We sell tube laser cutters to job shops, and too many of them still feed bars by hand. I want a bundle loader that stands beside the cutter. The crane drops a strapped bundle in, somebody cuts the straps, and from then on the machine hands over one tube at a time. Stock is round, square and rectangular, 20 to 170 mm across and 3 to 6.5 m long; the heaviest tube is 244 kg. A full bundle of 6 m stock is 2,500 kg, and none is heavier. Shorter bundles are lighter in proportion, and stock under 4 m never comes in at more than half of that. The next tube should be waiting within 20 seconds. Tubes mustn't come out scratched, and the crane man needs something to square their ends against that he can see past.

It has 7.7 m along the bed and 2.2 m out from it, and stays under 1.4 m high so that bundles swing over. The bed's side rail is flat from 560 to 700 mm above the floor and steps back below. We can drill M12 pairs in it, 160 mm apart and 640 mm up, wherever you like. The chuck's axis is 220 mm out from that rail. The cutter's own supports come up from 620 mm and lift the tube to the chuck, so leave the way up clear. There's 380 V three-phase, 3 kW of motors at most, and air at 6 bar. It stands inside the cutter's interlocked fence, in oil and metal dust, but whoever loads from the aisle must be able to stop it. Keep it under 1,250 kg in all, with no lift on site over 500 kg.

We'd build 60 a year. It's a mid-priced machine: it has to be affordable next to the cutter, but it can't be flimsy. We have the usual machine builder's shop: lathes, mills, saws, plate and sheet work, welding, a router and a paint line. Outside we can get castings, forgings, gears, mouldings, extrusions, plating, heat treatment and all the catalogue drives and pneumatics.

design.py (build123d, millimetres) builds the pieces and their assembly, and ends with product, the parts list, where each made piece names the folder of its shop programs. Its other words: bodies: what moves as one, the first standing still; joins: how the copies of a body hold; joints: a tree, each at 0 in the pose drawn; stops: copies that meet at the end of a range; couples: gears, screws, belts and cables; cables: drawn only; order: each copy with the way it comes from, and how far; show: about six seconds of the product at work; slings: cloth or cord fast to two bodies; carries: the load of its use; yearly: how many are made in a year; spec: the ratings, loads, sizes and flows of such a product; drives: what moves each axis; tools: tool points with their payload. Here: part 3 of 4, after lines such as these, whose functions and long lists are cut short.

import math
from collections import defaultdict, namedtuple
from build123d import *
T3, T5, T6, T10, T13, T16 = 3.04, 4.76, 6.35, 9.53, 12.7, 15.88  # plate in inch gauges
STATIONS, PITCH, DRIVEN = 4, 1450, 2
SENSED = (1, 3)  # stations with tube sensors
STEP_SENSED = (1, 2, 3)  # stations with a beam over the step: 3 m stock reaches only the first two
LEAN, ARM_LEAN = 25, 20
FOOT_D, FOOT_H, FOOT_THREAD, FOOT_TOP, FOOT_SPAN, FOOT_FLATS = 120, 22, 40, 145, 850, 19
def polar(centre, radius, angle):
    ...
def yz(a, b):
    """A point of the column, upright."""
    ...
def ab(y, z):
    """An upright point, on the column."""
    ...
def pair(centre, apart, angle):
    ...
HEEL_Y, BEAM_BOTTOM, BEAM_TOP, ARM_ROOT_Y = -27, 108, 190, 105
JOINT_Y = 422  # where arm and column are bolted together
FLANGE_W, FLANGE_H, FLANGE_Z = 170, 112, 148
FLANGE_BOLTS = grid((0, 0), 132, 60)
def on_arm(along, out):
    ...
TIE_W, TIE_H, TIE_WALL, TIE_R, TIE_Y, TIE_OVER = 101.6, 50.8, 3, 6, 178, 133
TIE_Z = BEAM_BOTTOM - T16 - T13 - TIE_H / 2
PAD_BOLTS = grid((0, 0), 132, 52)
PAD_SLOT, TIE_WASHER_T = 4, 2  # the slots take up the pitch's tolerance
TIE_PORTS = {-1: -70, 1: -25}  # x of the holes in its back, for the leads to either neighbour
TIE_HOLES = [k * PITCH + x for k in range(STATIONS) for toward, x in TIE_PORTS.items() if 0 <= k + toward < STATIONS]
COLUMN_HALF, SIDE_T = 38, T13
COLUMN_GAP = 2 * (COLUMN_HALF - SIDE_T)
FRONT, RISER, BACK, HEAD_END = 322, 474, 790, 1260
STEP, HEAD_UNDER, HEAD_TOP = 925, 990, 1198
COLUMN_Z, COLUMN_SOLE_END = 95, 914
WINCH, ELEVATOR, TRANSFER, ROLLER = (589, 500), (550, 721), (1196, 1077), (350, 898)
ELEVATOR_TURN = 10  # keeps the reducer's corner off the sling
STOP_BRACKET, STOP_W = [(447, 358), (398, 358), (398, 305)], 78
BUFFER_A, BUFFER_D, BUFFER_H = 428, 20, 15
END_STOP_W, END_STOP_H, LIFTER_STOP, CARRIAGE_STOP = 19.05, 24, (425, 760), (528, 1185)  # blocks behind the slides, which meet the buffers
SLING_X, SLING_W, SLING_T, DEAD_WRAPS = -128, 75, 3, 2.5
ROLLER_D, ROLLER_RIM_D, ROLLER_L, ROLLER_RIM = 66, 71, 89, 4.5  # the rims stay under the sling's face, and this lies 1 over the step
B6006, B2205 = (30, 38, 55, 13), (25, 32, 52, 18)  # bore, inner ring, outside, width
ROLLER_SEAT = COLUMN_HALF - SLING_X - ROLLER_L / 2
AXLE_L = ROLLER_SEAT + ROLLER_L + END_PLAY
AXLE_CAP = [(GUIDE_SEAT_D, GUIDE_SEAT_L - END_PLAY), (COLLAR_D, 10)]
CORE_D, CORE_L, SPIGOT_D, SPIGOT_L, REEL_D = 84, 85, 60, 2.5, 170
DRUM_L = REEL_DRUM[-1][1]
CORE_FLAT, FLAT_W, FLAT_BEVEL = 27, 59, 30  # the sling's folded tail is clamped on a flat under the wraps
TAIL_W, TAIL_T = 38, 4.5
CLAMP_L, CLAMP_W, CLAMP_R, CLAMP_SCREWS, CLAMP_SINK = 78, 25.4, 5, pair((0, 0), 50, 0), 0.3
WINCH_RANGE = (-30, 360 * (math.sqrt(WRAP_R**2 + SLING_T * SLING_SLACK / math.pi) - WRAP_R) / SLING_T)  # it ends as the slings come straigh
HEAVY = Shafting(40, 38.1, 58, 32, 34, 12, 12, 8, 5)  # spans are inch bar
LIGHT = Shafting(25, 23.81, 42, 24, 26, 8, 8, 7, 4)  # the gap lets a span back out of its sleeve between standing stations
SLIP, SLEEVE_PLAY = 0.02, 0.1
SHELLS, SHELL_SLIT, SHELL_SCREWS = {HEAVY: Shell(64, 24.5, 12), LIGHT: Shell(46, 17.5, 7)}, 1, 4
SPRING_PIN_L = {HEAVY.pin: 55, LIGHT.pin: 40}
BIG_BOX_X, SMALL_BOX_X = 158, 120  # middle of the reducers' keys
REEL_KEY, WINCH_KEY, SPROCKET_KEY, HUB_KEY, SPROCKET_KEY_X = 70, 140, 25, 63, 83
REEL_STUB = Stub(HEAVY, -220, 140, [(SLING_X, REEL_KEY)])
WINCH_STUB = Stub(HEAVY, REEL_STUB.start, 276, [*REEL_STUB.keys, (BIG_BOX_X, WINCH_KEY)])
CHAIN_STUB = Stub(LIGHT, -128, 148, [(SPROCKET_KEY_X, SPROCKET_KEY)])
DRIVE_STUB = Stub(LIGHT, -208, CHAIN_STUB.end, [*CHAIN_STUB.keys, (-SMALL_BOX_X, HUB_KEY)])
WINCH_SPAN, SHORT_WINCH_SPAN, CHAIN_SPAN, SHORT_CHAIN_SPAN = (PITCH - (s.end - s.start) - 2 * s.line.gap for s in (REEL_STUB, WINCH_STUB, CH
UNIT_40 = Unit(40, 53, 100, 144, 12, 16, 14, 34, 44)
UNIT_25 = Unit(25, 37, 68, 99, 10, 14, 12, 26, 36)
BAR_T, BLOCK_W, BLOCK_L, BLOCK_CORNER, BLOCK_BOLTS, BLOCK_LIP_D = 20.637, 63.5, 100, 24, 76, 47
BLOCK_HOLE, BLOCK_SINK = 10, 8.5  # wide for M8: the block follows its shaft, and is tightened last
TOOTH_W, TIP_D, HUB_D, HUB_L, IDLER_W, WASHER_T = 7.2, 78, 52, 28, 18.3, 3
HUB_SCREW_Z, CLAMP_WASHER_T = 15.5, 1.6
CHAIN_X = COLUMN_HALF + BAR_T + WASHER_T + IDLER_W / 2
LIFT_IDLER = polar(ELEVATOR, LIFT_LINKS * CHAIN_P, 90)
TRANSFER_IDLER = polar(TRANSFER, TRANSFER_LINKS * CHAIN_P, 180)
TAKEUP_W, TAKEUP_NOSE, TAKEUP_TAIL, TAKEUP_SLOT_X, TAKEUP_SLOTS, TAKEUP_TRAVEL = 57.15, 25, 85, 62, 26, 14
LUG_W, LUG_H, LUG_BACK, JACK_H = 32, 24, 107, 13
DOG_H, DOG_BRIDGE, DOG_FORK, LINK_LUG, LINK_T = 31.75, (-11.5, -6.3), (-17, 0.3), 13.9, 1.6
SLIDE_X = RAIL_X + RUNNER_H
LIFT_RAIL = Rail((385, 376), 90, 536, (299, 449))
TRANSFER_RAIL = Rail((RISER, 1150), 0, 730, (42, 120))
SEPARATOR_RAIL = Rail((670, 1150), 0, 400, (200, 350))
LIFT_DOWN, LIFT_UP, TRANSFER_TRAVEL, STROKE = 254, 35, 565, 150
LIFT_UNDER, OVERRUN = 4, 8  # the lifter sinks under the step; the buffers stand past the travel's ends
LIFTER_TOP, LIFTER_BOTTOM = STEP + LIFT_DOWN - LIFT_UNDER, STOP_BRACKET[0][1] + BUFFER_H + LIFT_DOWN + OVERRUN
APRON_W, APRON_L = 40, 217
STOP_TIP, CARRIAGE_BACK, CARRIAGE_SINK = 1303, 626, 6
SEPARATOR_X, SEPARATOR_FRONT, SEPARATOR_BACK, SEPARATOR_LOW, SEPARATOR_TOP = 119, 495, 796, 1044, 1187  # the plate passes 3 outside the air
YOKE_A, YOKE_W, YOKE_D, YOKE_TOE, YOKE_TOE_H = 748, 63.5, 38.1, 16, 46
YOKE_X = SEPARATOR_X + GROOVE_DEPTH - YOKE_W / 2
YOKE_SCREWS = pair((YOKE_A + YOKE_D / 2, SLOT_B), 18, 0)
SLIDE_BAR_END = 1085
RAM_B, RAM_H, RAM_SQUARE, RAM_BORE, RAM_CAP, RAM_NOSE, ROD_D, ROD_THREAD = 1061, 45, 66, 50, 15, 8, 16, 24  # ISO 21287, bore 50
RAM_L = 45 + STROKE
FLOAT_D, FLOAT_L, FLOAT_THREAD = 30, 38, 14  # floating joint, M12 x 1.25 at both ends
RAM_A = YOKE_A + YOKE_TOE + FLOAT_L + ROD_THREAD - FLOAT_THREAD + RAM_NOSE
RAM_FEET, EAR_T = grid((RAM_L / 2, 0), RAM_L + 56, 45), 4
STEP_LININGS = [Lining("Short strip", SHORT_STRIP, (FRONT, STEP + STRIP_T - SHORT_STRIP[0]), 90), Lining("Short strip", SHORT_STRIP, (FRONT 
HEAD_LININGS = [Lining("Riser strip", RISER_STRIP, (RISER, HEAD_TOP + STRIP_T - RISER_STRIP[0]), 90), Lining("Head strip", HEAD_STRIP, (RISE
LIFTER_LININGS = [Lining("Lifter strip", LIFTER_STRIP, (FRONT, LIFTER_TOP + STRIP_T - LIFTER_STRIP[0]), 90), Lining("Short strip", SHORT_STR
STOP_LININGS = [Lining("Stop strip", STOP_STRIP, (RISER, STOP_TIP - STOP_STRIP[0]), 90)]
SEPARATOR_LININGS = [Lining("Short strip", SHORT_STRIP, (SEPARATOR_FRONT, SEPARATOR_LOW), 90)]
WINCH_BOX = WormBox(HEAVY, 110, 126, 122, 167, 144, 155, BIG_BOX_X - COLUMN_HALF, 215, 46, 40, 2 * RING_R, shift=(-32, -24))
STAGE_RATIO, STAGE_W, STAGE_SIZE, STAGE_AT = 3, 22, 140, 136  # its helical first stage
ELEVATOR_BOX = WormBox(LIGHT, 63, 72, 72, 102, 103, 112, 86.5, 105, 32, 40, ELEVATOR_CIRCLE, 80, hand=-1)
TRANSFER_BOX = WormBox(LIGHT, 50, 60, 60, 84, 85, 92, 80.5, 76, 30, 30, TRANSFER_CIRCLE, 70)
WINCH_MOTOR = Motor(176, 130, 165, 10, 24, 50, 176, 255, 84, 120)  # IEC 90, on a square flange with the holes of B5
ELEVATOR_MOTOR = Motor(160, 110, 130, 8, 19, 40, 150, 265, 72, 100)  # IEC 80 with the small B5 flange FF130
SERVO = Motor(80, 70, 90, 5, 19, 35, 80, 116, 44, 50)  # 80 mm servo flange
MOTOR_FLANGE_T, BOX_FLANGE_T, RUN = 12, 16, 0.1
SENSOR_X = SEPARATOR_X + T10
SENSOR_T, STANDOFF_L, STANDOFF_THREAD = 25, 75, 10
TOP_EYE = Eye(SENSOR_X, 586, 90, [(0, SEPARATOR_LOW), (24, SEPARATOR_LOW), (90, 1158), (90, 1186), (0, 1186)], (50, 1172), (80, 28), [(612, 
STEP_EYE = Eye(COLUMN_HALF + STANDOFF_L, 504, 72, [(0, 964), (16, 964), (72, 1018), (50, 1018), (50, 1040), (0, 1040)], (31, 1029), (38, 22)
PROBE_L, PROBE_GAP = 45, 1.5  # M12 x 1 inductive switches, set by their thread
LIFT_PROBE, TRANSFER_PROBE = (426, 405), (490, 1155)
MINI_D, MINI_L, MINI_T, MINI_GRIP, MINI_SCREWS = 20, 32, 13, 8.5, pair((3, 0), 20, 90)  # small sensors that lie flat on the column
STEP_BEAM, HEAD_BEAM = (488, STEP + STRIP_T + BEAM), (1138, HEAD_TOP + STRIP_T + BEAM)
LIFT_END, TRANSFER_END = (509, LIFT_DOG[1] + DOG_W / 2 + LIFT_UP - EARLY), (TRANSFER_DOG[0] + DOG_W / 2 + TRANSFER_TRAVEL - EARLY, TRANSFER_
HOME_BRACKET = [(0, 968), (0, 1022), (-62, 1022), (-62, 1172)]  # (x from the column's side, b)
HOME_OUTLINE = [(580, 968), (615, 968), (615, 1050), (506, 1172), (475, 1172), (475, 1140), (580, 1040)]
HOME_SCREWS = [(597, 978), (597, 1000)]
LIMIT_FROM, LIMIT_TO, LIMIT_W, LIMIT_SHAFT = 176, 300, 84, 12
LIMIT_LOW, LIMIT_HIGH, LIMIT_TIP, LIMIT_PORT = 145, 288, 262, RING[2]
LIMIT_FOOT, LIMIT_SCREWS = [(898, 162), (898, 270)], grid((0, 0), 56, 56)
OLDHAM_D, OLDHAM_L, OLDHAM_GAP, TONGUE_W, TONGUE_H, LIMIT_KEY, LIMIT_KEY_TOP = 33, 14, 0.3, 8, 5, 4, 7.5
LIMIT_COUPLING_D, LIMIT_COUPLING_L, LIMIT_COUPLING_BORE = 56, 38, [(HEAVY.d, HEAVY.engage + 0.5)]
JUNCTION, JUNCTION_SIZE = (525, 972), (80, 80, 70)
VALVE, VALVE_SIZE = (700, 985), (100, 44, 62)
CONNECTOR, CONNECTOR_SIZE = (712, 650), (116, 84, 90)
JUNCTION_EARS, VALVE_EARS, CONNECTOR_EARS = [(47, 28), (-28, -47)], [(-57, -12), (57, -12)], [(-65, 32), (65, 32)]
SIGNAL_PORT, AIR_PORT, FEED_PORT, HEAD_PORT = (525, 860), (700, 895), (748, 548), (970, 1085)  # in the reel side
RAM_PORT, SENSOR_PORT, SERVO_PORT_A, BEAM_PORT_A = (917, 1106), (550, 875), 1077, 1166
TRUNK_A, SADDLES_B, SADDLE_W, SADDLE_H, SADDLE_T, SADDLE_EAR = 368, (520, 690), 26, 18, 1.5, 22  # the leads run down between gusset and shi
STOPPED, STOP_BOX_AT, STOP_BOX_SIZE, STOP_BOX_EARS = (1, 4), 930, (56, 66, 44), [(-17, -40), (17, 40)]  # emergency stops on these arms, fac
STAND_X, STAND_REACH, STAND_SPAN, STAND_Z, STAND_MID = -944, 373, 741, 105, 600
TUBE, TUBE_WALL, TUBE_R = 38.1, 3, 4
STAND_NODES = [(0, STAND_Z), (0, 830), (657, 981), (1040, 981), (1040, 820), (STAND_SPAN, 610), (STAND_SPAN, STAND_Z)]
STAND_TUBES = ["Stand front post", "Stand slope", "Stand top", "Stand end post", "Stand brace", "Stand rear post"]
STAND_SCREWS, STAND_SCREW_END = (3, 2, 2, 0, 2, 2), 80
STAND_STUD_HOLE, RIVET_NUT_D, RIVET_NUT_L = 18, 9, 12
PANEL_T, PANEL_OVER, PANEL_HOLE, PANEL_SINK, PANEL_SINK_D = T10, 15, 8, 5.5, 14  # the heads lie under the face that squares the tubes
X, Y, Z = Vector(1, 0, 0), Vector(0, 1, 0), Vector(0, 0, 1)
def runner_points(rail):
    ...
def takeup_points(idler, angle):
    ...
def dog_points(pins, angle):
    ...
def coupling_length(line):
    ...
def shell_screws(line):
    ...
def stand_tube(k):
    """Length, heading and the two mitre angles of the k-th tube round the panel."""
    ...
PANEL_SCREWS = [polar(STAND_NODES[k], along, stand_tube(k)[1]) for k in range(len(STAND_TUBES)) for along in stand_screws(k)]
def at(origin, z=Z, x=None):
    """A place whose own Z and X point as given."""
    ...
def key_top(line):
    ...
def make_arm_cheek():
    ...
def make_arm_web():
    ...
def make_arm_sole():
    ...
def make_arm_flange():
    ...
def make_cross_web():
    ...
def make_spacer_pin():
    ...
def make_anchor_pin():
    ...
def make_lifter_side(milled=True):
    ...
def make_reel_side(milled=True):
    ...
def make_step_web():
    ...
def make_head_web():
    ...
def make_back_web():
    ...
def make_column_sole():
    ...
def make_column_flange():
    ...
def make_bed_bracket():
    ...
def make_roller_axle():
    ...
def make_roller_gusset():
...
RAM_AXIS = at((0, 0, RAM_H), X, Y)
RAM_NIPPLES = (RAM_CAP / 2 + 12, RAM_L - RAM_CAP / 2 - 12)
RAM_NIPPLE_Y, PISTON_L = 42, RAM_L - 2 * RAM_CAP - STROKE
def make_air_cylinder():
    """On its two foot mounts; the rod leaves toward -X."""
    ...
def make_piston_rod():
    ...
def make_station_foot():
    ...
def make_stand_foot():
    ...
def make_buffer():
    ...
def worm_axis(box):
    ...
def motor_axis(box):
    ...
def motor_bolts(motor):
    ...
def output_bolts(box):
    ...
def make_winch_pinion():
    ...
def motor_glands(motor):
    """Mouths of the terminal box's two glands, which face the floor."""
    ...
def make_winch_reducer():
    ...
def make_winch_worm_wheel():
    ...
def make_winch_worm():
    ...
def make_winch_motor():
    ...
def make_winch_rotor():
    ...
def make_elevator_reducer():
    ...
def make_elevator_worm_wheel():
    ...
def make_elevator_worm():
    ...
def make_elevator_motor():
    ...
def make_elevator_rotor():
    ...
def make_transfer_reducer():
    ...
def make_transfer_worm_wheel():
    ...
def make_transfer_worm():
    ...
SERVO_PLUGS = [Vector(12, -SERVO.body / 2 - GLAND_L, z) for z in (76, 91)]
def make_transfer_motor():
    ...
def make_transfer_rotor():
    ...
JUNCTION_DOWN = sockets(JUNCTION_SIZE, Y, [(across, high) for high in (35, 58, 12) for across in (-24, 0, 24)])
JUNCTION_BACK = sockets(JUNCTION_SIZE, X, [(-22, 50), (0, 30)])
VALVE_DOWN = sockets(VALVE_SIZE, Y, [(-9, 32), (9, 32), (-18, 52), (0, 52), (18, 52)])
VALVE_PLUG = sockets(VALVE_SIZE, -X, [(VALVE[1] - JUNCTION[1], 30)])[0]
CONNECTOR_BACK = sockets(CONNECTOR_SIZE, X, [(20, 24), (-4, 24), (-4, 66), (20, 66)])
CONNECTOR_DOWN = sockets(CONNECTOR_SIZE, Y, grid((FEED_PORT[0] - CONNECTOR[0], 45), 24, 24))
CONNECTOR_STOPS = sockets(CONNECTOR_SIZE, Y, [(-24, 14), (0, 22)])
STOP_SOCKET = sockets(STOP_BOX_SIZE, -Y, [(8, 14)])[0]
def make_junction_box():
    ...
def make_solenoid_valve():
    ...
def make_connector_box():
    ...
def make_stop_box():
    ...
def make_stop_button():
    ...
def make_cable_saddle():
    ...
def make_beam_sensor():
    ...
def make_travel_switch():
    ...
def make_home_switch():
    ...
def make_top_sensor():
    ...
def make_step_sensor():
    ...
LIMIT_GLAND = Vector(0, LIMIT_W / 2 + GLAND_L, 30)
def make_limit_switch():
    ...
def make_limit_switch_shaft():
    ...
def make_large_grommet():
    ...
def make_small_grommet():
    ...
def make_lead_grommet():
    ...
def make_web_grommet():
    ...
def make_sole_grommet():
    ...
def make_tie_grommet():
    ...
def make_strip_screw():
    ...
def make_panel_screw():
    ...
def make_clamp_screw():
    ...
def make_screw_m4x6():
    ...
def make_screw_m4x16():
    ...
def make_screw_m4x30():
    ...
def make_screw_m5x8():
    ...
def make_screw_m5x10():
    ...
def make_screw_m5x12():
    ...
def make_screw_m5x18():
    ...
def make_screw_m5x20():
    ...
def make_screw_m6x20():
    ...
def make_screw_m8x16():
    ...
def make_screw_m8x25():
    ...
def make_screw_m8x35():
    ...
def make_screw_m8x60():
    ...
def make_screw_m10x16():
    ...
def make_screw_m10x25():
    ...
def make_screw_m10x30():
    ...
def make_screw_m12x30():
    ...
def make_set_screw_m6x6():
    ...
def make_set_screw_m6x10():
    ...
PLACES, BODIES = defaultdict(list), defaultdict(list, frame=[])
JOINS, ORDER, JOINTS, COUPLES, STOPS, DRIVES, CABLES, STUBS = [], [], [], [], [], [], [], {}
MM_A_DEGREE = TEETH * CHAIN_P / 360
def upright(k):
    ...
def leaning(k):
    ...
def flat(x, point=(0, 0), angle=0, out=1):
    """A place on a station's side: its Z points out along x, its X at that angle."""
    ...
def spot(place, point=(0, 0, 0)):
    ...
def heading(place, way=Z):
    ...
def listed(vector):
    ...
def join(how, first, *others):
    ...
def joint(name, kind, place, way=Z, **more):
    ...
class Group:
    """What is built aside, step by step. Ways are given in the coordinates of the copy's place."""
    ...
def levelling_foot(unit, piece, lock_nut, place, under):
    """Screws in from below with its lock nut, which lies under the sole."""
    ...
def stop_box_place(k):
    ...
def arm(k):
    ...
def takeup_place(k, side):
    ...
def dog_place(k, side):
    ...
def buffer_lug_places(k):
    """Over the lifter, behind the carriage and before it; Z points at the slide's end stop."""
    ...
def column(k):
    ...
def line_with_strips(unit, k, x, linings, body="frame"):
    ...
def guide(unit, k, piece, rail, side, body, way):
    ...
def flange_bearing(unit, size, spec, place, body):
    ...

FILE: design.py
def lock_insert(unit, spec, place, body):
    unit.fit("Set screw M6x6", place * at((0, -(spec.bore - SLIP) / 2 - 6, spec.reach - 5), -Y, Z), body, path=[Z * 14, X * 300])


def lay_keys(unit, stub, place, body):
    names = {REEL_KEY: "Reel key", WINCH_KEY: "Winch key", SPROCKET_KEY: "Sprocket key", HUB_KEY: "Hub key"}
    for middle, length in stub.keys:
        unit.fit(names[length], place * at((stub.line.d / 2 - stub.line.key_t, 0, middle), X, Z * middle), body, path=[Z * 12, X * 250])


def motor_place(box, place):
    return place * motor_axis(box) * Pos(Z=box.face)


BOX_PLACES = {
    "winch": leaning(DRIVEN) * flat(COLUMN_HALF, WINCH, LEAN),
    "elevator": leaning(DRIVEN) * flat(-COLUMN_HALF, ELEVATOR, ELEVATOR_TURN, -1),
    "transfer": leaning(DRIVEN) * flat(COLUMN_HALF, TRANSFER, 180 + LEAN),
}


def gear_motor(unit, axis, box, motor, hub, **rating):
    """The reducer's screws go in through the column's far side."""
    name, place, aside, body = axis.capitalize(), BOX_PLACES[axis], Group(f"{axis} drive"), f"{axis} rotor"
    face, worm_place, worm_body = motor_place(box, place), place * worm_axis(box) * Pos(Z=box.face), "winch worm" if box is WINCH_BOX else body
    aside.fit(f"{name} reducer", place)
    wheel = aside.with_it(f"{name} worm wheel", hub, axis)
    screw = aside.with_it(f"{name} worm", worm_place, worm_body)
    joint(worm_body, "hinge", worm_place)
    COUPLES.append({"follows": worm_body, "drive": axis, "ratio": box.ratio, "between": [screw, wheel], "unit": True})
    if box is WINCH_BOX:
        joint(body, "hinge", face)
        COUPLES.append({"follows": body, "drive": worm_body, "ratio": -STAGE_RATIO, "between": [aside.with_it("Winch pinion", face, body), screw], "unit": True})
    else:
        aside.fit(f"{name} spacer", place, way=-Z)
    parts = [aside.fit(f"{name} motor", face), aside.with_it(f"{name} rotor", face, body)]
    aside.fit_all(f"Screw M{motor.bolt}x{20 if motor is SERVO else 25}", [face * Pos(*p, MOTOR_FLANGE_T) for p in motor_bolts(motor)], travel=motor.length + 30)
    unit.take(aside, place, travel=280)
    unit.fit_all("Screw M12x30" if box is WINCH_BOX else "Screw M8x60", [place * at((*p, -SIDE_T), -Z, X) for p in output_bolts(box)], travel=320)
    DRIVES.append({"joint": axis, "by": parts, "brake": True, **rating})


def winch_line(unit, k):
    """Bearings, stub and reel. The sling's clamp goes on slack, and is tightened when the tail lies under it."""
    shaft = leaning(k) * flat(0, WINCH, LEAN)
    piece, stub, sides = ("Winch stub", WINCH_STUB, (-1,)) if k == DRIVEN else ("Reel stub", REEL_STUB, (-1, 1))
    seats = [leaning(k) * flat(side * COLUMN_HALF, WINCH, side * 90 + LEAN, side) for side in sides]
    for seat in seats:
        flange_bearing(unit, "Large", UNIT_40, seat, "winch")
    STUBS["winch", k] = unit.fit(piece, shaft, "winch", travel=400)
    for seat in seats:
        lock_insert(unit, UNIT_40, seat, "winch")
    lay_keys(unit, stub, shaft, "winch")
    if k == DRIVEN:
        gear_motor(unit, "winch", WINCH_BOX, WINCH_MOTOR, shaft * Pos(Z=BIG_BOX_X), rated=830, peak=1250, speed=70)
    middle, reel = shaft * Pos(Z=SLING_X), Group(f"reel {k}")
    drum = reel.fit("Reel drum", middle * Pos(Z=-DRUM_L / 2), "winch")
    for way in (Z, -Z):
        join("weld", drum, reel.fit("Reel flange", middle * at(way * CORE_L / 2, way, X), "winch"))
    clamp = middle * at((0, CORE_FLAT + TAIL_T, 0), Y, Z)
    reel.fit("Sling clamp", clamp, "winch")
    reel.fit_all("Clamp screw", [clamp * Pos(*p, T10 - CLAMP_SINK) for p in CLAMP_SCREWS], "winch")
    unit.take(reel, shaft, way=-Z, travel=200)
    unit.fit("Set screw M6x6", middle * at((key_top(HEAVY) + 6, 0, 0), X, -Z), "winch", path=[Z * 70, X * 200])


def chain_line(unit, k, axis):
    """Stub, bearings, sprocket and take-up; side is that of the chain. Gives the sprocket, and the chain with its place."""
    side, centre, key_angle, block_angle, kind = (1, ELEVATOR, 0, 90, "lift") if axis == "elevator" else (-1, TRANSFER, 90, 90 + LEAN, "transfer")
    lean = leaning(k)
    shaft, far = lean * flat(0, centre, key_angle, side), lean * flat(-side * COLUMN_HALF, centre, 90, -side)
    piece, stub = ("Drive stub", DRIVE_STUB) if k == DRIVEN else ("Chain stub", CHAIN_STUB)
    seat, aside = lean * flat(side * COLUMN_HALF, centre, block_angle, side), Group(f"{kind} stub {k}")
    if k != DRIVEN:
        flange_bearing(unit, "Small", UNIT_25, far, axis)
    elif side > 0:
        gear_motor(unit, axis, ELEVATOR_BOX, ELEVATOR_MOTOR, shaft * Pos(Z=-COLUMN_HALF - ELEVATOR_BOX.middle), rated=145, peak=200, speed=210)
    else:
        gear_motor(unit, axis, TRANSFER_BOX, SERVO, shaft * Pos(Z=-COLUMN_HALF - TRANSFER_BOX.middle), rated=52, peak=85, speed=600)
    block = aside.fit("Bearing block", seat)
    join("press", aside.fit("Shaft bearing outer", seat, way=-Z), block)
    inner = aside.with_it("Shaft bearing inner", seat, axis)
    STUBS[axis, k] = aside.fit(piece, shaft, axis, way=-Z)
    join("press", STUBS[axis, k], inner)
    lay_keys(aside, stub, shaft, axis)
    unit.take(aside, shaft, travel=450)
    unit.fit_all("Screw M8x25", [seat * Pos(*p, BAR_T - BLOCK_SINK) for p in pair((0, 0), BLOCK_BOLTS, 0)])
    if k != DRIVEN:
        lock_insert(unit, UNIT_25, far, axis)
    sprocket = unit.fit("Sprocket", shaft * Pos(Z=CHAIN_X), axis)
    unit.fit("Set screw M6x10", shaft * at((key_top(LIGHT) + 10, 0, CHAIN_X + HUB_SCREW_Z), X, Z), axis, path=[Z * 14, X * 250])
    base, body = takeup_place(k, side), f"{kind} idler {k}"
    wheel = lean * flat(side * CHAIN_X, LIFT_IDLER if side > 0 else TRANSFER_IDLER, key_angle, side)
    unit.fit("Take-up block", base)
    unit.fit_all("Clamp washer", [base * Pos(*p, BAR_T) for p in takeup_points((0, 0), 0)])
    unit.fit_all("Screw M8x35", [base * Pos(*p, BAR_T + CLAMP_WASHER_T) for p in takeup_points((0, 0), 0)])
    jack, aside = base * at((-LUG_BACK, 0, JACK_H), -X, Y), Group(f"{kind} jack {k}")
    aside.fit("Screw M8x35", jack * Pos(Z=35 + TAKEUP_TAIL - LUG_BACK))
    aside.fit("Jack nut", jack, way=-Z)
    unit.take(aside, jack, path=[Z * 26, -Y * 200])
    unit.fit("Idler washer", base * Pos(Z=BAR_T))
    unit.fit("Idler inner ring", wheel * Pos(Z=-IDLER_W / 2))
    idler = unit.with_it("Idler sprocket", wheel, body)
    unit.fit("Idler bolt", wheel * Pos(Z=IDLER_W / 2))
    loop = f"{kind.capitalize()} chain"
    joint(body, "hinge", wheel)
    COUPLES.append({"follows": body, "drive": axis, "between": [idler, sprocket], "belt": f"{loop}-{k}"})
    return sprocket, loop, lean * flat(side * CHAIN_X, centre, key_angle)


def chain_slide(unit, k, aside, body, side, rail, axis, sprocket, chain_piece, chain_place):
    """Screws a lifter or carriage to its blocks, and pins it to its chain."""
    dog, (screw, sunk) = dog_place(k, side), ("Screw M5x18", 0) if side > 0 else ("Screw M5x12", CARRIAGE_SINK)
    unit.take(aside, dog, travel=250)
    unit.fit_all(screw, [leaning(k) * flat(side * (SLIDE_X + T13 - sunk), p, out=side) for p in runner_points(rail)], body)
    unit.fit("Drive dog", dog, body, path=[-Y * 60, Z * 150])
    unit.fit_all("Screw M8x16", [dog * Pos(*p, T6) for p in dog_points((0, 0), 0)], body)
    loop = unit.fit(chain_piece, chain_place, in_place="opened")
    link = unit.fit("Pin link", dog * Pos(Z=T6), body)
    unit.fit("Screw M4x6", dog * Pos(-LINK_LUG, 0, T6 + LINK_T), body)
    COUPLES.append({"follows": body, "drive": axis, "ratio": MM_A_DEGREE, "between": [sprocket, link], "belt": loop})


def painted(k, part):
    return f"Grey separator {part}" if k == DRIVEN else f"Separator {part}"


def separator(unit, k):
    lean, body = leaning(k), f"separator {k}"
    ram = lean * flat(COLUMN_HALF, (RAM_A, RAM_B))
    parts = [unit.fit("Air cylinder", ram), unit.with_it("Piston rod", ram * RAM_AXIS, body)]
    unit.fit_all("Screw M8x16", [ram * Pos(*p, EAR_T) for p in RAM_FEET])
    toe = ram * RAM_AXIS * Pos(Z=YOKE_A + YOKE_TOE - RAM_A)
    unit.fit("Rod nut", toe * Pos(Z=FLOAT_L), body, path=[-Z * 25, Y * 200])
    unit.fit("Floating joint", toe, body, path=[-Z * 25, Y * 200])
    slide = Group(f"separator slide {k}")
    yoke = slide.fit(painted(k, "yoke"), lean * Pos(YOKE_X, YOKE_A + YOKE_D / 2, SEPARATOR_LOW), body)
    join("weld", yoke, slide.fit(painted(k, "bar"), lean * at((0, SLIDE_BAR_END, 0), -Y, X), body, way=-Z))
    unit.take(slide, lean, path=[-Y * 20, X * 200])
    unit.fit_all("Screw M5x10", [lean * flat(SLIDE_X + T5, p) for p in runner_points(SEPARATOR_RAIL)], body)
    DRIVES.append({"joint": body, "by": parts, "rated": 1000, "peak": 1180, "speed": 250})
    STOPS.extend({"joint": body, "at": end, "between": parts[::-1]} for end in (0, STROKE))


def bracketed_sensor(unit, k, name, eye, body="frame"):
    lean = leaning(k)
    unit.fit(f"{name} sensor bracket", lean * at((eye.x, eye.a, SEPARATOR_TOP), -Z, Y), body, way=Y)
    unit.fit_all("Screw M5x12", [lean * flat(eye.x + T5, p) for p in eye.screws], body)
    place = lean * at((eye.x + eye.centre[0], eye.a, eye.centre[1]), -Y, X)
    unit.fit(f"{name} sensor", place, body, travel=300)
    unit.fit_all("Screw M4x30", [place * Pos(*p, SENSOR_T) for p in pair((0, 0), eye.size[0] - 16, 0)], body, travel=300)


def separator_plate(unit, k):
    lean, body, aside = leaning(k), f"separator {k}", Group(f"separator plate {k}")
    aside.fit(painted(k, "plate"), lean * flat(SEPARATOR_X), body)
    line_with_strips(aside, k, SEPARATOR_X + T10 / 2, SEPARATOR_LININGS, body)
    if k in SENSED:
        bracketed_sensor(aside, k, "Top", TOP_EYE, body)
        unit.fit_all("Standoff", [lean * flat(COLUMN_HALF, p, 30) for p in STEP_EYE.screws])
        bracketed_sensor(unit, k, "Step", STEP_EYE)
    unit.take(aside, way=X, travel=200)
    unit.fit_all("Clamp washer", [lean * flat(SENSOR_X, p) for p in YOKE_SCREWS], body)
    unit.fit_all("Screw M8x25", [lean * flat(SENSOR_X + CLAMP_WASHER_T, p) for p in YOKE_SCREWS], body)


def small_sensors(k):
    """Piece, place and way in: beams over step and head, and the switches at the far end of lift and transfer."""
    lean = leaning(k)
    if k in STEP_SENSED:
        yield "Beam sensor", lean * flat(COLUMN_HALF, STEP_BEAM), None
    if k in SENSED:
        yield "Beam sensor", lean * flat(COLUMN_GAP / 2, HEAD_BEAM, out=-1), [Z * 20, -Y * 150]
    if k == DRIVEN:
        yield "Travel switch", lean * flat(COLUMN_HALF, LIFT_END), None
        yield "Travel switch", lean * flat(-COLUMN_HALF, TRANSFER_END, -90, -1), None


def sling_roller(unit, k):
    place, aside = leaning(k) * flat(SLING_X + ROLLER_L / 2, ROLLER, out=-1), Group(f"sling roller {k}")
    roller = aside.fit("Sling roller", place, f"roller {k}")
    for seat in (place * Pos(Z=B6006[3]) * Rot(X=180), place * Pos(Z=ROLLER_L - B6006[3])):
        join("press", aside.fit("Roller bearing outer", seat, f"roller {k}"), roller)
        aside.with_it("Roller bearing inner", seat)
    aside.fit("Sling guide", leaning(k) * at((SLING_X, *ROLLER), -Z, Y), way=X)
    unit.take(aside, place)
    unit.fit("Axle cap", place * Pos(Z=AXLE_L - ROLLER_SEAT))
    unit.fit("Screw M10x25", place * Pos(Z=AXLE_L - ROLLER_SEAT + AXLE_CAP[-1][1]))
    joint(f"roller {k}", "hinge", place * Pos(Z=ROLLER_L / 2))


def box_place(k, centre):
    return leaning(k) * flat(-COLUMN_HALF, centre, out=-1)


def home_switch(unit, face, nut_z, way):
    """face: the place of the sensing face, with Z toward the lead."""
    unit.fit("Home switch", face, way=way)
    unit.fit("Switch nut", face * Pos(Z=nut_z), way=way)


def lift_probe(k):
    return leaning(k) * flat(SLIDE_X - PROBE_GAP, LIFT_PROBE, out=-1)


def transfer_probe(k):
    return leaning(k) * flat(-SLIDE_X - T13 - PROBE_GAP, TRANSFER_PROBE, out=-1)


def electrics(unit, k):
    lean = leaning(k)
    boxes = [("Junction box", JUNCTION, JUNCTION_EARS), ("Solenoid valve", VALVE, VALVE_EARS)] + [("Connector box", CONNECTOR, CONNECTOR_EARS)] * (k == DRIVEN)
    for piece, centre, ears in boxes:
        unit.fit(piece, box_place(k, centre), travel=250)
        unit.fit_all("Screw M5x12", [box_place(k, centre) * Pos(*p, EAR_T) for p in ears], travel=250)
    unit.fit("Home bracket", lean * at((-COLUMN_HALF, HOME_OUTLINE[1][0], 0), -Y, X), way=-X, travel=250)
    unit.fit_all("Screw M5x12", [lean * flat(-COLUMN_HALF - T6, p, out=-1) for p in HOME_SCREWS], travel=250)
    home_switch(unit, transfer_probe(k), COLUMN_HALF - HOME_BRACKET[-1][0] + T6 - SLIDE_X - T13 - PROBE_GAP, Z)
    home_switch(unit, lift_probe(k), SLIDE_X - COLUMN_HALF - PROBE_GAP - 6, -Z)
    saddles = [box_place(k, (TRUNK_A, b)) for b in SADDLES_B]
    unit.fit_all("Cable saddle", saddles, travel=250)
    unit.fit_all("Screw M5x10", [place * Pos(-SADDLE_EAR, 0, SADDLE_T) for place in saddles], travel=250)


LIMIT_PLACE = upright(STATIONS) * flat(LIMIT_FROM, yz(*WINCH))


def spring_pins(unit, line, place, heights, body):
    places = [place * at((-SPRING_PIN_L[line.pin] / 2, 0, z), X, Z) for z in heights]
    return unit.fit_all("Large spring pin" if line is HEAVY else "Small spring pin", places, body, path=[Z * 70, X * 400])


def limit_switch(unit):
    here = upright(STATIONS)
    socket = here * flat(REEL_STUB.end - HEAVY.engage, yz(*WINCH))
    disc = socket * Pos(Z=LIMIT_COUPLING_L + OLDHAM_GAP)
    hub = disc * Pos(Z=OLDHAM_L + OLDHAM_GAP)
    unit.fit("Lead grommet", leaning(STATIONS) * flat(COLUMN_HALF, LIMIT_PORT))
    join("press", unit.fit("Limit coupling", socket, "winch"), *spring_pins(unit, HEAVY, socket, [HEAVY.engage / 2], "winch"))
    unit.fit("Oldham disc", disc, "winch")
    aside = Group("limit switch")
    aside.fit("Limit switch", LIMIT_PLACE)
    aside.with_it("Limit switch shaft", LIMIT_PLACE, "winch")
    aside.fit("Oldham hub", hub, "winch", way=-Z)
    aside.fit("Set screw M6x6", hub * at((LIMIT_KEY_TOP + 6, 0, OLDHAM_L / 2), X, Z), "winch")
    aside.fit("Limit bracket", here, way=Y, travel=250)
    aside.fit_all("Screw M5x12", [LIMIT_PLACE * Pos(*p, LIMIT_TO + T5 - LIMIT_FROM) for p in LIMIT_SCREWS])
    unit.take(aside, way=X)
    unit.fit_all("Screw M10x16", [here * flat(COLUMN_HALF + T5, p) for p in LIMIT_FOOT], travel=320)

def station(k):
    here, lean, unit = upright(k), leaning(k), Group(f"station {k}")
    unit.take(column(k))
    unit.fit_all("Large grommet", [box_place(k, p) for p in [SIGNAL_PORT, AIR_PORT, HEAD_PORT, LIFT_PROBE] + [FEED_PORT] * (k == DRIVEN)])
    unit.fit_all("Small grommet", [lean * flat(COLUMN_HALF, p) for p in (RAM_PORT, SENSOR_PORT)])
    unit.fit("Web grommet", lean * at((0, SERVO_PORT_A, HEAD_UNDER), -Z, X))
    if k in SENSED:
        unit.fit("Web grommet", lean * Pos(0, BEAM_PORT_A, HEAD_TOP))
    for piece, place, path in small_sensors(k):
        unit.fit(piece, place, path=path)
        unit.fit_all("Screw M4x16", [place * Pos(*p, MINI_GRIP) for p in MINI_SCREWS])
    levelling_foot(unit, "Station foot", "Foot nut", here * Pos(0, FOOT_SPAN), COLUMN_Z)
    line_with_strips(unit, k, 0, STEP_LININGS + HEAD_LININGS)
    bottom = unit.fit("Buffer", lean * Pos(SLIDE_X + T13 / 2, BUFFER_A, STOP_BRACKET[0][1]), path=[Z * 20, X * 100])
    top, back, front = (unit.fit("Buffer", place * Pos(0, JACK_H, T13), path=[Z * 20, Y * 200]) for place in buffer_lug_places(k))
    joint(f"lifter {k}", "slide", guide(unit, k, "Lift rail", LIFT_RAIL, 1, f"lifter {k}", 1), range=[-LIFT_DOWN - OVERRUN, LIFT_UP + OVERRUN])
    joint(f"carriage {k}", "slide", guide(unit, k, "Transfer rail", TRANSFER_RAIL, -1, f"carriage {k}", 1), range=[-OVERRUN, TRANSFER_TRAVEL + OVERRUN])
    joint(f"separator {k}", "slide", guide(unit, k, "Separator rail", SEPARATOR_RAIL, 1, f"separator {k}", -1), range=[0, STROKE])
    separator(unit, k)
    lift_drive, transfer_drive = chain_line(unit, k, "elevator"), chain_line(unit, k, "transfer")
    winch_line(unit, k)

    body, aside = f"lifter {k}", Group(f"lifter {k}")
    plate = aside.fit("Lifter plate", lean * flat(SLIDE_X), body)
    join("weld", plate, aside.fit("Lifter apron", lean * at((SLIDE_X + T13 / 2, FRONT, LIFTER_BOTTOM + APRON_L / 2), -Y, X), body))
    join("weld", plate, block := aside.fit("End stop", lean * flat(SLIDE_X, LIFTER_STOP, out=-1), body))
    line_with_strips(aside, k, SLIDE_X + T13 / 2, LIFTER_LININGS, body)
    chain_slide(unit, k, aside, body, 1, LIFT_RAIL, "elevator", *lift_drive)
    STOPS.append({"joint": body, "at": -LIFT_DOWN - OVERRUN, "between": [plate, bottom]})
    STOPS.append({"joint": body, "at": LIFT_UP + OVERRUN, "between": [block, top]})

    body, aside = f"carriage {k}", Group(f"carriage {k}")
    plate = aside.fit("Transfer carriage", lean * flat(-SLIDE_X - T13), body)
    join("weld", plate, block := aside.fit("End stop", lean * flat(-SLIDE_X, CARRIAGE_STOP), body))
    line_with_strips(aside, k, -SLIDE_X - T13 / 2, STOP_LININGS, body)
    chain_slide(unit, k, aside, body, -1, TRANSFER_RAIL, "transfer", *transfer_drive)
    STOPS.append({"joint": body, "at": -OVERRUN, "between": [block, front]})
    STOPS.append({"joint": body, "at": TRANSFER_TRAVEL + OVERRUN, "between": [block, back]})

    separator_plate(unit, k)
    sling_roller(unit, k)
    electrics(unit, k)
    if k == STATIONS:
        limit_switch(unit)
    flange = here * at((0, JOINT_Y - T16, FLANGE_Z), -Y, X)
    unit.take(arm(k), flange)
    unit.fit_all("Screw M12x30", [flange * Pos(p) for p in FLANGE_BOLTS], travel=500)
    unit.fit("Sling", here * flat(SLING_X), in_place="wound")
    return unit


def spans(site, k):
    """The three line shafts from station k to the next, once both are levelled: a pinned sleeve, a span and a split coupling each.
    Lifters and stops are laid against a straight tube before the split couplings are tightened."""
    for axis, centre, angle, line, size in (("winch", WINCH, LEAN, HEAVY, "Large"), ("elevator", ELEVATOR, 0, LIGHT, "Small"), ("transfer", TRANSFER, 90, LIGHT, "Small")):
        if axis == "winch":
            start, (piece, length) = (WINCH_STUB if k == DRIVEN else REEL_STUB).end, ("Short winch span", SHORT_WINCH_SPAN) if k == DRIVEN else ("Winch span", WINCH_SPAN)
        else:
            short = k + (axis == "elevator") == DRIVEN
            start = CHAIN_STUB.end if axis == "elevator" else -(DRIVE_STUB if short else CHAIN_STUB).start
            piece, length = ("Short light span", SHORT_CHAIN_SPAN) if short else ("Light span", CHAIN_SPAN)
        near = leaning(k) * flat(start - line.engage, centre, angle)
        far = leaning(k) * flat(start + length + 2 * line.gap + line.engage, centre, angle, -1)
        solid, slit, stub = (near, far, STUBS[axis, k + 1]) if k == STATIONS - 1 else (far, near, STUBS[axis, k])
        pins, out = pin_places(line, 0, coupling_length(line)), Z * (line.engage + 1)
        collar = site.fit(f"{size} sleeve", solid, axis, travel=300)
        shaft = site.fit(piece, solid * Pos(Z=line.engage + line.gap), axis, path=[out, heading(solid.inverse()) * 1100])
        join("press", collar, *spring_pins(site, line, solid, pins, axis))
        halves = [slit, slit * Rot(Z=180)]
        for half in halves:
            join("clamp", shell := site.fit(f"{size} shell", half, axis, path=[X * 30, Z * 400]), stub, shaft)
        for half in halves:
            site.fit_all("Screw M6x20", [half * at((SHELLS[line].seat, SHELLS[line].screws, z), X, Z) for z in shell_screws(line)], axis, path=[Z * 40, X * 400])
        if line is HEAVY:
            join("press", shell, *spring_pins(site, line, slit, pins, axis))


def stand():
    unit, places = Group("alignment stand"), []
    for k in range(len(STAND_TUBES)):
        places.append(at((STAND_X, *STAND_NODES[k]), (0, *polar((0, 0), 1, stand_tube(k)[1])), X))
    tubes = [unit.fit(name, place, way=X) for name, place in zip(STAND_TUBES, places)]
    for one, other in zip(tubes, tubes[1:]):
        join("weld", one, other)
    low = STAND_Z + TUBE / 2
    for transom in unit.fit_all("Stand transom", [at((STAND_X, TUBE / 2, z), Y, X) for z in (low, STAND_MID)], way=X):
        join("weld", transom, tubes[0], tubes[-1])
    outriggers = unit.fit_all("Stand outrigger", [at((STAND_X - TUBE / 2, y, low), -X, Y) for y in (0, STAND_SPAN)])
    sill = unit.fit("Stand sill", at((STAND_X - STAND_REACH, 0, low), Y, X), way=-X)
    for outrigger, post in zip(outriggers, (tubes[0], tubes[-1])):
        join("weld", outrigger, post, sill)
    corners = [Pos(x, y) for x in (STAND_X, STAND_X - STAND_REACH) for y in (0, STAND_SPAN)]
    for plate, tube in zip(unit.fit_all("Stand pad", [corner * Pos(Z=STAND_Z - T13) for corner in corners], way=-Z), (tubes[0], tubes[-1], sill, sill)):
        join("weld", plate, tube)
    for corner in corners:
        levelling_foot(unit, "Stand foot", "Stand nut", corner, STAND_Z - T13)
    holders = [tube for tube, count in zip(tubes, STAND_SCREWS) for _ in range(count)]
    for tube, rivet in zip(holders, unit.fit_all("Rivet nut", [flat(STAND_X + TUBE / 2 - RIVET_NUT_L, p) for p in PANEL_SCREWS])):
        join("crimp", rivet, tube)
    unit.fit("Alignment panel", flat(STAND_X + TUBE / 2))
    floors = [flat(STAND_X + TUBE / 2 + PANEL_T - PANEL_SINK, p) for p in PANEL_SCREWS]
    unit.fit_all("Panel washer", floors)
    unit.fit_all("Panel screw", [floor * Pos(Z=CLAMP_WASHER_T) for floor in floors])
    return unit


def loader():
    for axis, centre, way, limits in (
        ("winch", WINCH, 1, WINCH_RANGE),
        ("elevator", ELEVATOR, -1, (-LIFT_DOWN / MM_A_DEGREE, LIFT_UP / MM_A_DEGREE)),
        ("transfer", TRANSFER, -1, (0, TRANSFER_TRAVEL / MM_A_DEGREE)),
    ):
        joint(axis, "hinge", leaning(DRIVEN) * flat(0, centre, out=way), range=[int(limit) for limit in limits])
    site, tie = Group("site"), Group("tie")
    tube = tie.fit("Tie tube", Pos(0, TIE_Y, TIE_Z))
    join("weld", tube, *tie.fit_all("Tie pad", [upright(k + 1) * Pos(0, TIE_Y, TIE_Z + TIE_H / 2) for k in range(STATIONS)]))
    tie.fit_all("Tie grommet", [at((x, TIE_Y + TIE_W / 2, TIE_Z), Y, X) for x in TIE_HOLES])
    site.take(tie)
    for k in range(1, STATIONS + 1):
        site.take(station(k), travel=1300)
        slots = [upright(k) * Pos(x, TIE_Y + y, BEAM_BOTTOM) for x, y in PAD_BOLTS]
        site.fit_all("Tie washer", slots, travel=1200)
        site.fit_all("Screw M10x30", [slot * Pos(Z=TIE_WASHER_T) for slot in slots], travel=1200)
    for k in range(1, STATIONS):
        spans(site, k)
    site.take(stand(), way=-X)
    ORDER.extend(site.steps)


# ================================================================ cables and hoses
SIGNAL, POWER, HOSE = "black rubber", "#d9730d rubber", "#2a6fc9 plastic"


def lead(d, finish, corners, moving=(None, 0)):
    """A lead from corner to corner, bent at 3.4 diameters; moving: (body, how many of the first corners ride on it)."""
    ways = [(q - p).normalized() for p, q in zip(corners, corners[1:])]
    points = [(0, corners[0], ways[0])]
    for n, (corner, before, after) in enumerate(zip(corners[1:], ways, ways[1:]), 1):
        back = 3.4 * d * math.tan(math.radians(before.get_angle(after)) / 2)
        points += [(n, corner - before * back, before), (n, corner + after * back, after)] if back > 1 else [(n, corner, after)]
    points.append((len(ways), corners[-1], ways[-1]))
    CABLES.append({"d": d, "finish": finish, "through": [[moving[0] if n < moving[1] else "frame", listed(point), listed(way)] for n, point, way in points]})


def on_column(k, *points):
    return [spot(leaning(k), point) for point in points]


def mouth(centre, socket):
    """A socket of a box on the reel side, in x, a and b."""
    return -COLUMN_HALF - socket[0].Z, centre[0] + socket[0].X, centre[1] - socket[0].Y


def into_column(k, centre, socket, port, lane):
    """From a socket down to its grommet, and through it to the lane at that x."""
    x, a, b = mouth(centre, socket)
    way_in = (a + port[0]) / 2, port[1] + (7 if socket[0].Z < 45 else -7)
    return on_column(k, (x, a, b), (x, a, b - 10), (x, *way_in), (lane, *way_in))


def to_junction(k, socket, lane):
    return into_column(k, JUNCTION, JUNCTION_DOWN[socket], SIGNAL_PORT, lane)[::-1]


def into_tie(k, toward, up):
    """Through the grommet in the tie's back, that far over its middle."""
    return [spot(upright(k), (TIE_PORTS[toward], y, TIE_Z + up)) for y in (TIE_Y + TIE_W, TIE_Y)]


def trunk(k, toward, air):
    """From a station's junction box or valve down the column's reel side, under its saddles, and below the base beam into the tie."""
    n = toward > 0
    lane, corner = TRUNK_A - 8.5 * (not n), 860 - 7 * n
    if air:
        (out, a, b), x, level = mouth(VALVE, VALVE_DOWN[2 + n]), -COLUMN_HALF - 4.3, 906 - 9 * n
        top = [(out, a, b), (out, a, level), (x, 590, level), (x, 490, level)]
    else:
        x, a, b = mouth(JUNCTION, JUNCTION_DOWN[6 + n])
        top = [(x, a, b), (x, a, 898 - 4 * n)]
    down = on_column(k, *top, (x, lane, corner), (x, lane, 400))
    return [*down, Vector(down[-1].X, down[-1].Y, TIE_Z - 10 * toward - 8 * air), *into_tie(k, toward, -8 * air)]


def station_leads(k):
    a0, b0 = RAM_PORT
    if k < STATIONS:
        lead(7, SIGNAL, trunk(k, 1, False) + trunk(k + 1, -1, False)[::-1])
        lead(8, HOSE, trunk(k, 1, True) + trunk(k + 1, -1, True)[::-1])
    lead(4, SIGNAL, on_column(k, mouth(JUNCTION, JUNCTION_BACK[1]), mouth(VALVE, VALVE_PLUG)))
    x, a, b = mouth(JUNCTION, JUNCTION_DOWN[8])
    lead(4, SIGNAL, [spot(lift_probe(k), Z * PROBE_L), *on_column(k, (x, *LIFT_PROBE), (x, TRUNK_A + 8, 450), (x, TRUNK_A + 8, 847), (x, a, 892), (x, a, b))])
    x, a, b = mouth(JUNCTION, JUNCTION_BACK[0])
    lead(4, SIGNAL, [spot(transfer_probe(k), Z * PROBE_L), *on_column(k, (-145, *TRANSFER_PROBE), (-112, 620, 1060), (-112, 620, b), (x, 600, b), (x, a, b))])
    for n, (along, lane) in enumerate(zip(RAM_NIPPLES, (-3, -10))):
        x, a, b = COLUMN_HALF + RAM_H, a0 + 8 * n - 4, RAM_B + RAM_NIPPLE_Y
        lead(6, SIGNAL, on_column(k, (x, RAM_A + along, b), (x, a, b0 - 6), (lane, a, b0 - 6), (lane, 720, 1050)) + into_column(k, VALVE, VALVE_DOWN[n], AIR_PORT, lane)[::-1])
    x = COLUMN_HALF + RAM_H + 9
    lead(3, SIGNAL, on_column(k, (x, RAM_A + RAM_L - 45, RAM_B + RAM_SQUARE / 2 + 2.5), (x, a0 + 6, b0 + 4), (4, a0 + 6, b0 + 4), (4, 620, 1040)) + to_junction(k, 0, 4))


def sensor_leads(k):
    face, (a0, b0) = COLUMN_HALF + MINI_T / 2, SENSOR_PORT
    across = [(face, a0 - 2, b0 - 2), (15, a0 - 2, b0 - 2)]
    if k == DRIVEN:
        (a, b), (end, level), low = LIFT_END, TRANSFER_END, COLUMN_HALF + 2.3  # under the step beam's lead
        lead(4, SIGNAL, on_column(k, (face, a, b - MINI_L / 2), (low, a, 1000), (low, a, 930), (face, a, b0 - 7), (face, a0, b0 - 7), (15, a0, b0 - 7)) + to_junction(k, 3, -5))
        lead(4, SIGNAL, on_column(k, (-face, end - MINI_L / 2, level), (-face, end - 60, level), (-face, *HEAD_PORT), (-17, *HEAD_PORT), (-17, 620, 1040)) + to_junction(k, 2, -14))
    if k in STEP_SENSED:
        a, b = STEP_BEAM
        lead(4, SIGNAL, on_column(k, (face, a + MINI_D / 2, b), (face, a0 - 2, b), *across) + to_junction(k, 1, -12))
    if k in SENSED:
        x, (a, b) = (COLUMN_GAP - MINI_T) / 2, HEAD_BEAM
        lead(3, SIGNAL, on_column(k, (x, a + MINI_D / 2, b + 8), (x, a + 22, b + 8), (0, BEAM_PORT_A, b), (0, BEAM_PORT_A, 1160), (-18, 1100, 1150), (-18, 560, 1080)) + to_junction(k, 3, -5))
        x, a, b = STEP_EYE.x + STEP_EYE.centre[0], STEP_EYE.a - SENSOR_T / 2, STEP_EYE.centre[1] - STEP_EYE.size[1] / 2
        lead(4, SIGNAL, on_column(k, (x, a, b), (x, a, 960), (STEP_EYE.x, a0 + 4, b0 - 4), (15, a0 + 4, b0 - 4)) + to_junction(k, 5, -12))
        x, a, b = TOP_EYE.x + TOP_EYE.centre[0] + TOP_EYE.size[0] / 2, TOP_EYE.a - SENSOR_T / 2, TOP_EYE.centre[1]
        (a0, b0), rail_b, lane = RAM_PORT, SEPARATOR_RAIL.start[1], 99
        clipped = [(x, a, b), (x + 18, a, b), (x + 18, 640, b), (SENSOR_X + 4, 720, rail_b), (SENSOR_X + 4, SEPARATOR_BACK + 6, rail_b), (lane, 850, rail_b), (lane, SLIDE_BAR_END - 40, rail_b)]
        loop = [(lane, SLIDE_BAR_END + 15, rail_b), (lane, SLIDE_BAR_END + 15, b0), (lane, a0 - 4, b0), (10, a0 - 4, b0), (10, 620, 1040)]
        lead(4, SIGNAL, on_column(k, *clipped, *loop) + to_junction(k, 2, -10), (f"separator {k}", len(clipped)))
    if k == STATIONS:
        lead(6, SIGNAL, [spot(LIMIT_PLACE, LIMIT_GLAND), *on_column(k, (LIMIT_FROM + LIMIT_GLAND.Z, *LIMIT_PORT), (0, *LIMIT_PORT), (0, 500, 720))] + to_junction(k, 5, 16))


def stop_lead(k, socket):
    """Down the arm's open back, through its sole, and along the tie to the connector box."""
    toward, start, out = (1 if k > DRIVEN else -1), spot(stop_box_place(k), STOP_SOCKET[0]), T5 + 3.5
    x, a, b = mouth(CONNECTOR, socket)
    port = into_tie(DRIVEN, toward, 7.5)[::-1]
    down = [spot(upright(k), (0, *p)) for p in (on_arm(780, out), on_arm(-20, out), (TIE_Y, FLANGE_Z), (TIE_Y, port[0].Z))]
    lead(6, SIGNAL, [start, start + heading(stop_box_place(k), -Y) * 25, *down, *port, *on_column(DRIVEN, (TIE_PORTS[toward], *ab(480, TIE_Z + 19)), (x, a, 400), (x, a, b))])


def drive_leads():
    k, back = DRIVEN, leaning(DRIVEN).inverse()
    feeds = [into_column(k, CONNECTOR, socket, FEED_PORT, lane) for socket, lane in zip(CONNECTOR_DOWN, (2, 16, -6, 9))]
    lead(7, SIGNAL, feeds[0] + to_junction(k, 5, 6))
    lead(8, HOSE, feeds[1] + into_column(k, VALVE, VALVE_DOWN[4], AIR_PORT, 0)[::-1])
    for n, (d, finish) in enumerate(((11, POWER), (7, SIGNAL))):
        face = motor_place(WINCH_BOX, BOX_PLACES["winch"])
        start, end = mouth(CONNECTOR, CONNECTOR_BACK[n]), spot(face, motor_glands(WINCH_MOTOR)[n])
        first = on_column(k, start)[0]
        turn = first + heading(leaning(k), Y) * (45 + 20 * n)
        low = end - Z * 80
        lead(d, finish, [first, turn, Vector((k - 1) * PITCH, turn.Y, low.Z), low, end])
        face = motor_place(ELEVATOR_BOX, BOX_PLACES["elevator"])
        start, (x, a, b) = mouth(CONNECTOR, CONNECTOR_BACK[3 - n]), spot(back * face, motor_glands(ELEVATOR_MOTOR)[n])
        lead(d, finish, on_column(k, start, (start[0], 835, start[2]), (x, 835, start[2]), (x, a, start[2]), (x, a, b)))
        x, a, b = spot(back * motor_place(TRANSFER_BOX, BOX_PLACES["transfer"]), SERVO_PLUGS[n])
        lead(7, SIGNAL, feeds[2 + n] + on_column(k, (15 * n - 6, 760, 1028 - 8 * n), (0, 1000, 1028 - 8 * n), (0, a, 1028 - 8 * n), (0, a, b), (x, a, b)))


def copies(name, piece):
    return [place * piece for place in PLACES[name]]


loader()
drive_leads()
for number in range(1, STATIONS + 1):
    station_leads(number)
    sensor_leads(number)
for number, stop_socket in zip(STOPPED, CONNECTOR_STOPS):
    stop_lead(number, stop_socket)

if __name__ == "__main__":
    assembly = Compound(children=[
        *copies("Arm cheek", make_arm_cheek()),  # Arm cheek
        *copies("Cross web", make_cross_web()),  # Cross web
        *copies("Lifter side", make_lifter_side()),  # Lifter side
        *copies("Reel side", make_reel_side()),  # Reel side
        *copies("Back web", make_back_web()),  # Back web
        *copies("Column sole", make_column_sole()),  # Column sole
        *copies("Jack lug", make_jack_lug()),  # Jack lug
        *copies("Buffer lug", make_buffer_lug()),  # Buffer lug
        *copies("End stop", make_end_stop()),  # End stop
        *copies("Lifter plate", make_lifter_plate()),  # Lifter plate
        *copies("Transfer carriage", make_transfer_carriage()),  # Transfer carriage
        *copies("Home bracket", make_home_bracket()),  # Home bracket
        *copies("Arm web", make_arm_web()),  # Arm web
        *copies("Arm sole", make_arm_sole()),  # Arm sole
        *copies("Spacer pin", make_spacer_pin()),  # Spacer pin
        *copies("Step web", make_step_web()),  # Step web
        *copies("Head web", make_head_web()),  # Head web
        *copies("Bed bracket", make_bed_bracket()),  # Bed bracket
        *copies("Roller gusset", make_roller_gusset()),  # Roller gusset
        *copies("Reel shield", make_reel_shield()),  # Reel shield
        *copies("Keeper pin", make_keeper_pin()),  # Keeper pin
        *copies("Stop bracket", make_stop_bracket()),  # Stop bracket
        *copies("Lifter apron", make_lifter_apron()),  # Lifter apron
        *copies("Arm flange", make_arm_flange()),  # Arm flange
        *copies("Column flange", make_column_flange()),  # Column flange
        *copies("Anchor pin", make_anchor_pin()),  # Anchor pin
        *copies("Roller axle", make_roller_axle()),  # Roller axle
        *copies("Tie tube", make_tie_tube()),  # Tie tube
        *copies("Tie pad", make_tie_pad()),  # Tie pad
        *copies("Top sensor bracket", make_top_sensor_bracket()),  # Top sensor bracket
        *copies("Step sensor bracket", make_step_sensor_bracket()),  # Step sensor bracket
        *copies("Limit bracket", make_limit_bracket()),  # Limit bracket
        *copies("Stand front post", make_stand_front_post()),  # Stand front post
        *copies("Stand slope", make_stand_slope()),  # Stand slope
        *copies("Stand top", make_stand_top()),  # Stand top
        *copies("Stand end post", make_stand_end_post()),  # Stand end post
        *copies("Stand brace", make_stand_brace()),  # Stand brace
        *copies("Stand rear post", make_stand_rear_post()),  # Stand rear post
        *copies("Stand transom", make_stand_transom()),  # Stand transom
        *copies("Stand outrigger", make_stand_outrigger()),  # Stand outrigger
        *copies("Stand sill", make_stand_sill()),  # Stand sill
        *copies("Stand pad", make_stand_pad()),  # Stand pad
        *copies("Alignment panel", make_alignment_panel()),  # Alignment panel
        *copies("Separator plate", make_separator_plate()),  # Separator plate
        *copies("Separator yoke", make_separator_yoke()),  # Separator yoke
        *copies("Separator bar", make_separator_bar()),  # Separator bar
        *copies("Grey separator plate", make_separator_plate()),  # Grey separator plate
        *copies("Grey separator yoke", make_separator_yoke()),  # Grey separator yoke
        *copies("Grey separator bar", make_separator_bar()),  # Grey separator bar
        *copies("Reel drum", make_reel_drum()),  # Reel drum
        *copies("Reel flange", make_reel_flange()),  # Reel flange
        *copies("Sling clamp", make_sling_clamp()),  # Sling clamp
        *copies("Sling guide", make_sling_guide()),  # Sling guide
        *copies("Drive dog", make_drive_dog()),  # Drive dog
        *copies("Bearing block", make_bearing_block()),  # Bearing block
        *copies("Take-up block", make_take_up_block()),  # Take-up block
        *copies("Axle cap", make_axle_cap()),  # Axle cap
        *copies("Sling roller", make_sling_roller()),  # Sling roller
        *copies("Large sleeve", make_large_sleeve()),  # Large sleeve
        *copies("Small sleeve", make_small_sleeve()),  # Small sleeve
        *copies("Large shell", make_large_shell()),  # Large shell
        *copies("Small shell", make_small_shell()),  # Small shell
        *copies("Elevator spacer", make_elevator_spacer()),  # Elevator spacer
        *copies("Transfer spacer", make_transfer_spacer()),  # Transfer spacer
        *copies("Limit coupling", make_limit_coupling()),  # Limit coupling
        *copies("Winch span", make_winch_span()),  # Winch span
        *copies("Short winch span", make_short_winch_span()),  # Short winch span
        *copies("Light span", make_light_span()),  # Light span
        *copies("Short light span", make_short_light_span()),  # Short light span
        *copies("Reel stub", make_reel_stub()),  # Reel stub
        *copies("Winch stub", make_winch_stub()),  # Winch stub
        *copies("Chain stub", make_chain_stub()),  # Chain stub
        *copies("Drive stub", make_drive_stub()),  # Drive stub
        *copies("Short strip", make_short_strip()),  # Short strip
        *copies("Riser strip", make_riser_strip()),  # Riser strip
        *copies("Head strip", make_head_strip()),  # Head strip
        *copies("Lifter strip", make_lifter_strip()),  # Lifter strip
        *copies("Stop strip", make_stop_strip()),  # Stop strip
        *copies("Winch reducer", make_winch_reducer()),  # Winch reducer
        *copies("Winch worm wheel", make_winch_worm_wheel()),  # Winch worm wheel
        *copies("Winch worm", make_winch_worm()),  # Winch worm
        *copies("Winch pinion", make_winch_pinion()),  # Winch pinion
        *copies("Winch motor", make_winch_motor()),  # Winch motor
        *copies("Winch rotor", make_winch_rotor()),  # Winch rotor
        *copies("Elevator reducer", make_elevator_reducer()),  # Elevator reducer
        *copies("Elevator worm wheel", make_elevator_worm_wheel()),  # Elevator worm wheel
        *copies("Elevator worm", make_elevator_worm()),  # Elevator worm
        *copies("Elevator motor", make_elevator_motor()),  # Elevator motor
        *copies("Elevator rotor", make_elevator_rotor()),  # Elevator rotor
        *copies("Transfer reducer", make_transfer_reducer()),  # Transfer reducer
        *copies("Transfer worm wheel", make_transfer_worm_wheel()),  # Transfer worm wheel
        *copies("Transfer worm", make_transfer_worm()),  # Transfer worm
        *copies("Transfer motor", make_transfer_motor()),  # Transfer motor
        *copies("Transfer rotor", make_transfer_rotor()),  # Transfer rotor
        *copies("Large flange bearing", make_large_flange_bearing()),  # Large flange bearing
        *copies("Large bearing insert", make_large_bearing_insert()),  # Large bearing insert
        *copies("Small flange bearing", make_small_flange_bearing()),  # Small flange bearing
        *copies("Small bearing insert", make_small_bearing_insert()),  # Small bearing insert
        *copies("Shaft bearing inner", make_shaft_bearing_inner()),  # Shaft bearing inner
        *copies("Shaft bearing outer", make_shaft_bearing_outer()),  # Shaft bearing outer
        *copies("Roller bearing inner", make_roller_bearing_inner()),  # Roller bearing inner
        *copies("Roller bearing outer", make_roller_bearing_outer()),  # Roller bearing outer
        *copies("Oldham disc", make_oldham_disc()),  # Oldham disc
        *copies("Oldham hub", make_oldham_hub()),  # Oldham hub
        *copies("Sling", make_sling()),  # Sling
        *copies("Lift chain", make_lift_chain()),  # Lift chain
        *copies("Transfer chain", make_transfer_chain()),  # Transfer chain
        *copies("Sprocket", make_sprocket()),  # Sprocket
        *copies("Idler sprocket", make_idler_sprocket()),  # Idler sprocket
        *copies("Idler inner ring", make_idler_inner_ring()),  # Idler inner ring
        *copies("Lift rail", make_lift_rail()),  # Lift rail
        *copies("Transfer rail", make_transfer_rail()),  # Transfer rail
        *copies("Separator rail", make_separator_rail()),  # Separator rail
        *copies("Rail block", make_rail_block()),  # Rail block
        *copies("Air cylinder", make_air_cylinder()),  # Air cylinder
        *copies("Piston rod", make_piston_rod()),  # Piston rod
        *copies("Floating joint", make_floating_joint()),  # Floating joint
        *copies("Station foot", make_station_foot()),  # Station foot
        *copies("Stand foot", make_stand_foot()),  # Stand foot
        *copies("Buffer", make_buffer()),  # Buffer
        *copies("Junction box", make_junction_box()),  # Junction box
        *copies("Solenoid valve", make_solenoid_valve()),  # Solenoid valve
        *copies("Connector box", make_connector_box()),  # Connector box
        *copies("Stop box", make_stop_box()),  # Stop box
        *copies("Stop button", make_stop_button()),  # Stop button
        *copies("Cable saddle", make_cable_saddle()),  # Cable saddle
        *copies("Home switch", make_home_switch()),  # Home switch
        *copies("Top sensor", make_top_sensor()),  # Top sensor
        *copies("Step sensor", make_step_sensor()),  # Step sensor
        *copies("Beam sensor", make_beam_sensor()),  # Beam sensor
        *copies("Travel switch", make_travel_switch()),  # Travel switch
        *copies("Limit switch", make_limit_switch()),  # Limit switch
        *copies("Limit switch shaft", make_limit_switch_shaft()),  # Limit switch shaft
        *copies("Large grommet", make_large_grommet()),  # Large grommet
        *copies("Small grommet", make_small_grommet()),  # Small grommet
        *copies("Lead grommet", make_lead_grommet()),  # Lead grommet
        *copies("Web grommet", make_web_grommet()),  # Web grommet
        *copies("Sole grommet", make_sole_grommet()),  # Sole grommet
        *copies("Tie grommet", make_tie_grommet()),  # Tie grommet
        *copies("Screw M5x20", make_screw_m5x20()),  # Screw M5x20
        *copies("Screw M6x20", make_screw_m6x20()),  # Screw M6x20
        *copies("Screw M5x10", make_screw_m5x10()),  # Screw M5x10
        *copies("Screw M8x25", make_screw_m8x25()),  # Screw M8x25
        *copies("Screw M8x35", make_screw_m8x35()),  # Screw M8x35
        *copies("Screw M8x60", make_screw_m8x60()),  # Screw M8x60
        *copies("Screw M10x25", make_screw_m10x25()),  # Screw M10x25
        *copies("Screw M12x30", make_screw_m12x30()),  # Screw M12x30
        *copies("Screw M5x18", make_screw_m5x18()),  # Screw M5x18
        *copies("Screw M4x6", make_screw_m4x6()),  # Screw M4x6
        *copies("Screw M4x16", make_screw_m4x16()),  # Screw M4x16
        *copies("Screw M5x12", make_screw_m5x12()),  # Screw M5x12
        *copies("Screw M4x30", make_screw_m4x30()),  # Screw M4x30
        *copies("Screw M5x8", make_screw_m5x8()),  # Screw M5x8
        *copies("Screw M8x16", make_screw_m8x16()),  # Screw M8x16
        *copies("Screw M10x30", make_screw_m10x30()),  # Screw M10x30
        *copies("Screw M10x16", make_screw_m10x16()),  # Screw M10x16
        *copies("Set screw M6x10", make_set_screw_m6x10()),  # Set screw M6x10
        *copies("Set screw M6x6", make_set_screw_m6x6()),  # Set screw M6x6
        *copies("Strip screw", make_strip_screw()),  # Strip screw
        *copies("Panel screw", make_panel_screw()),  # Panel screw
        *copies("Clamp screw", make_clamp_screw()),  # Clamp screw
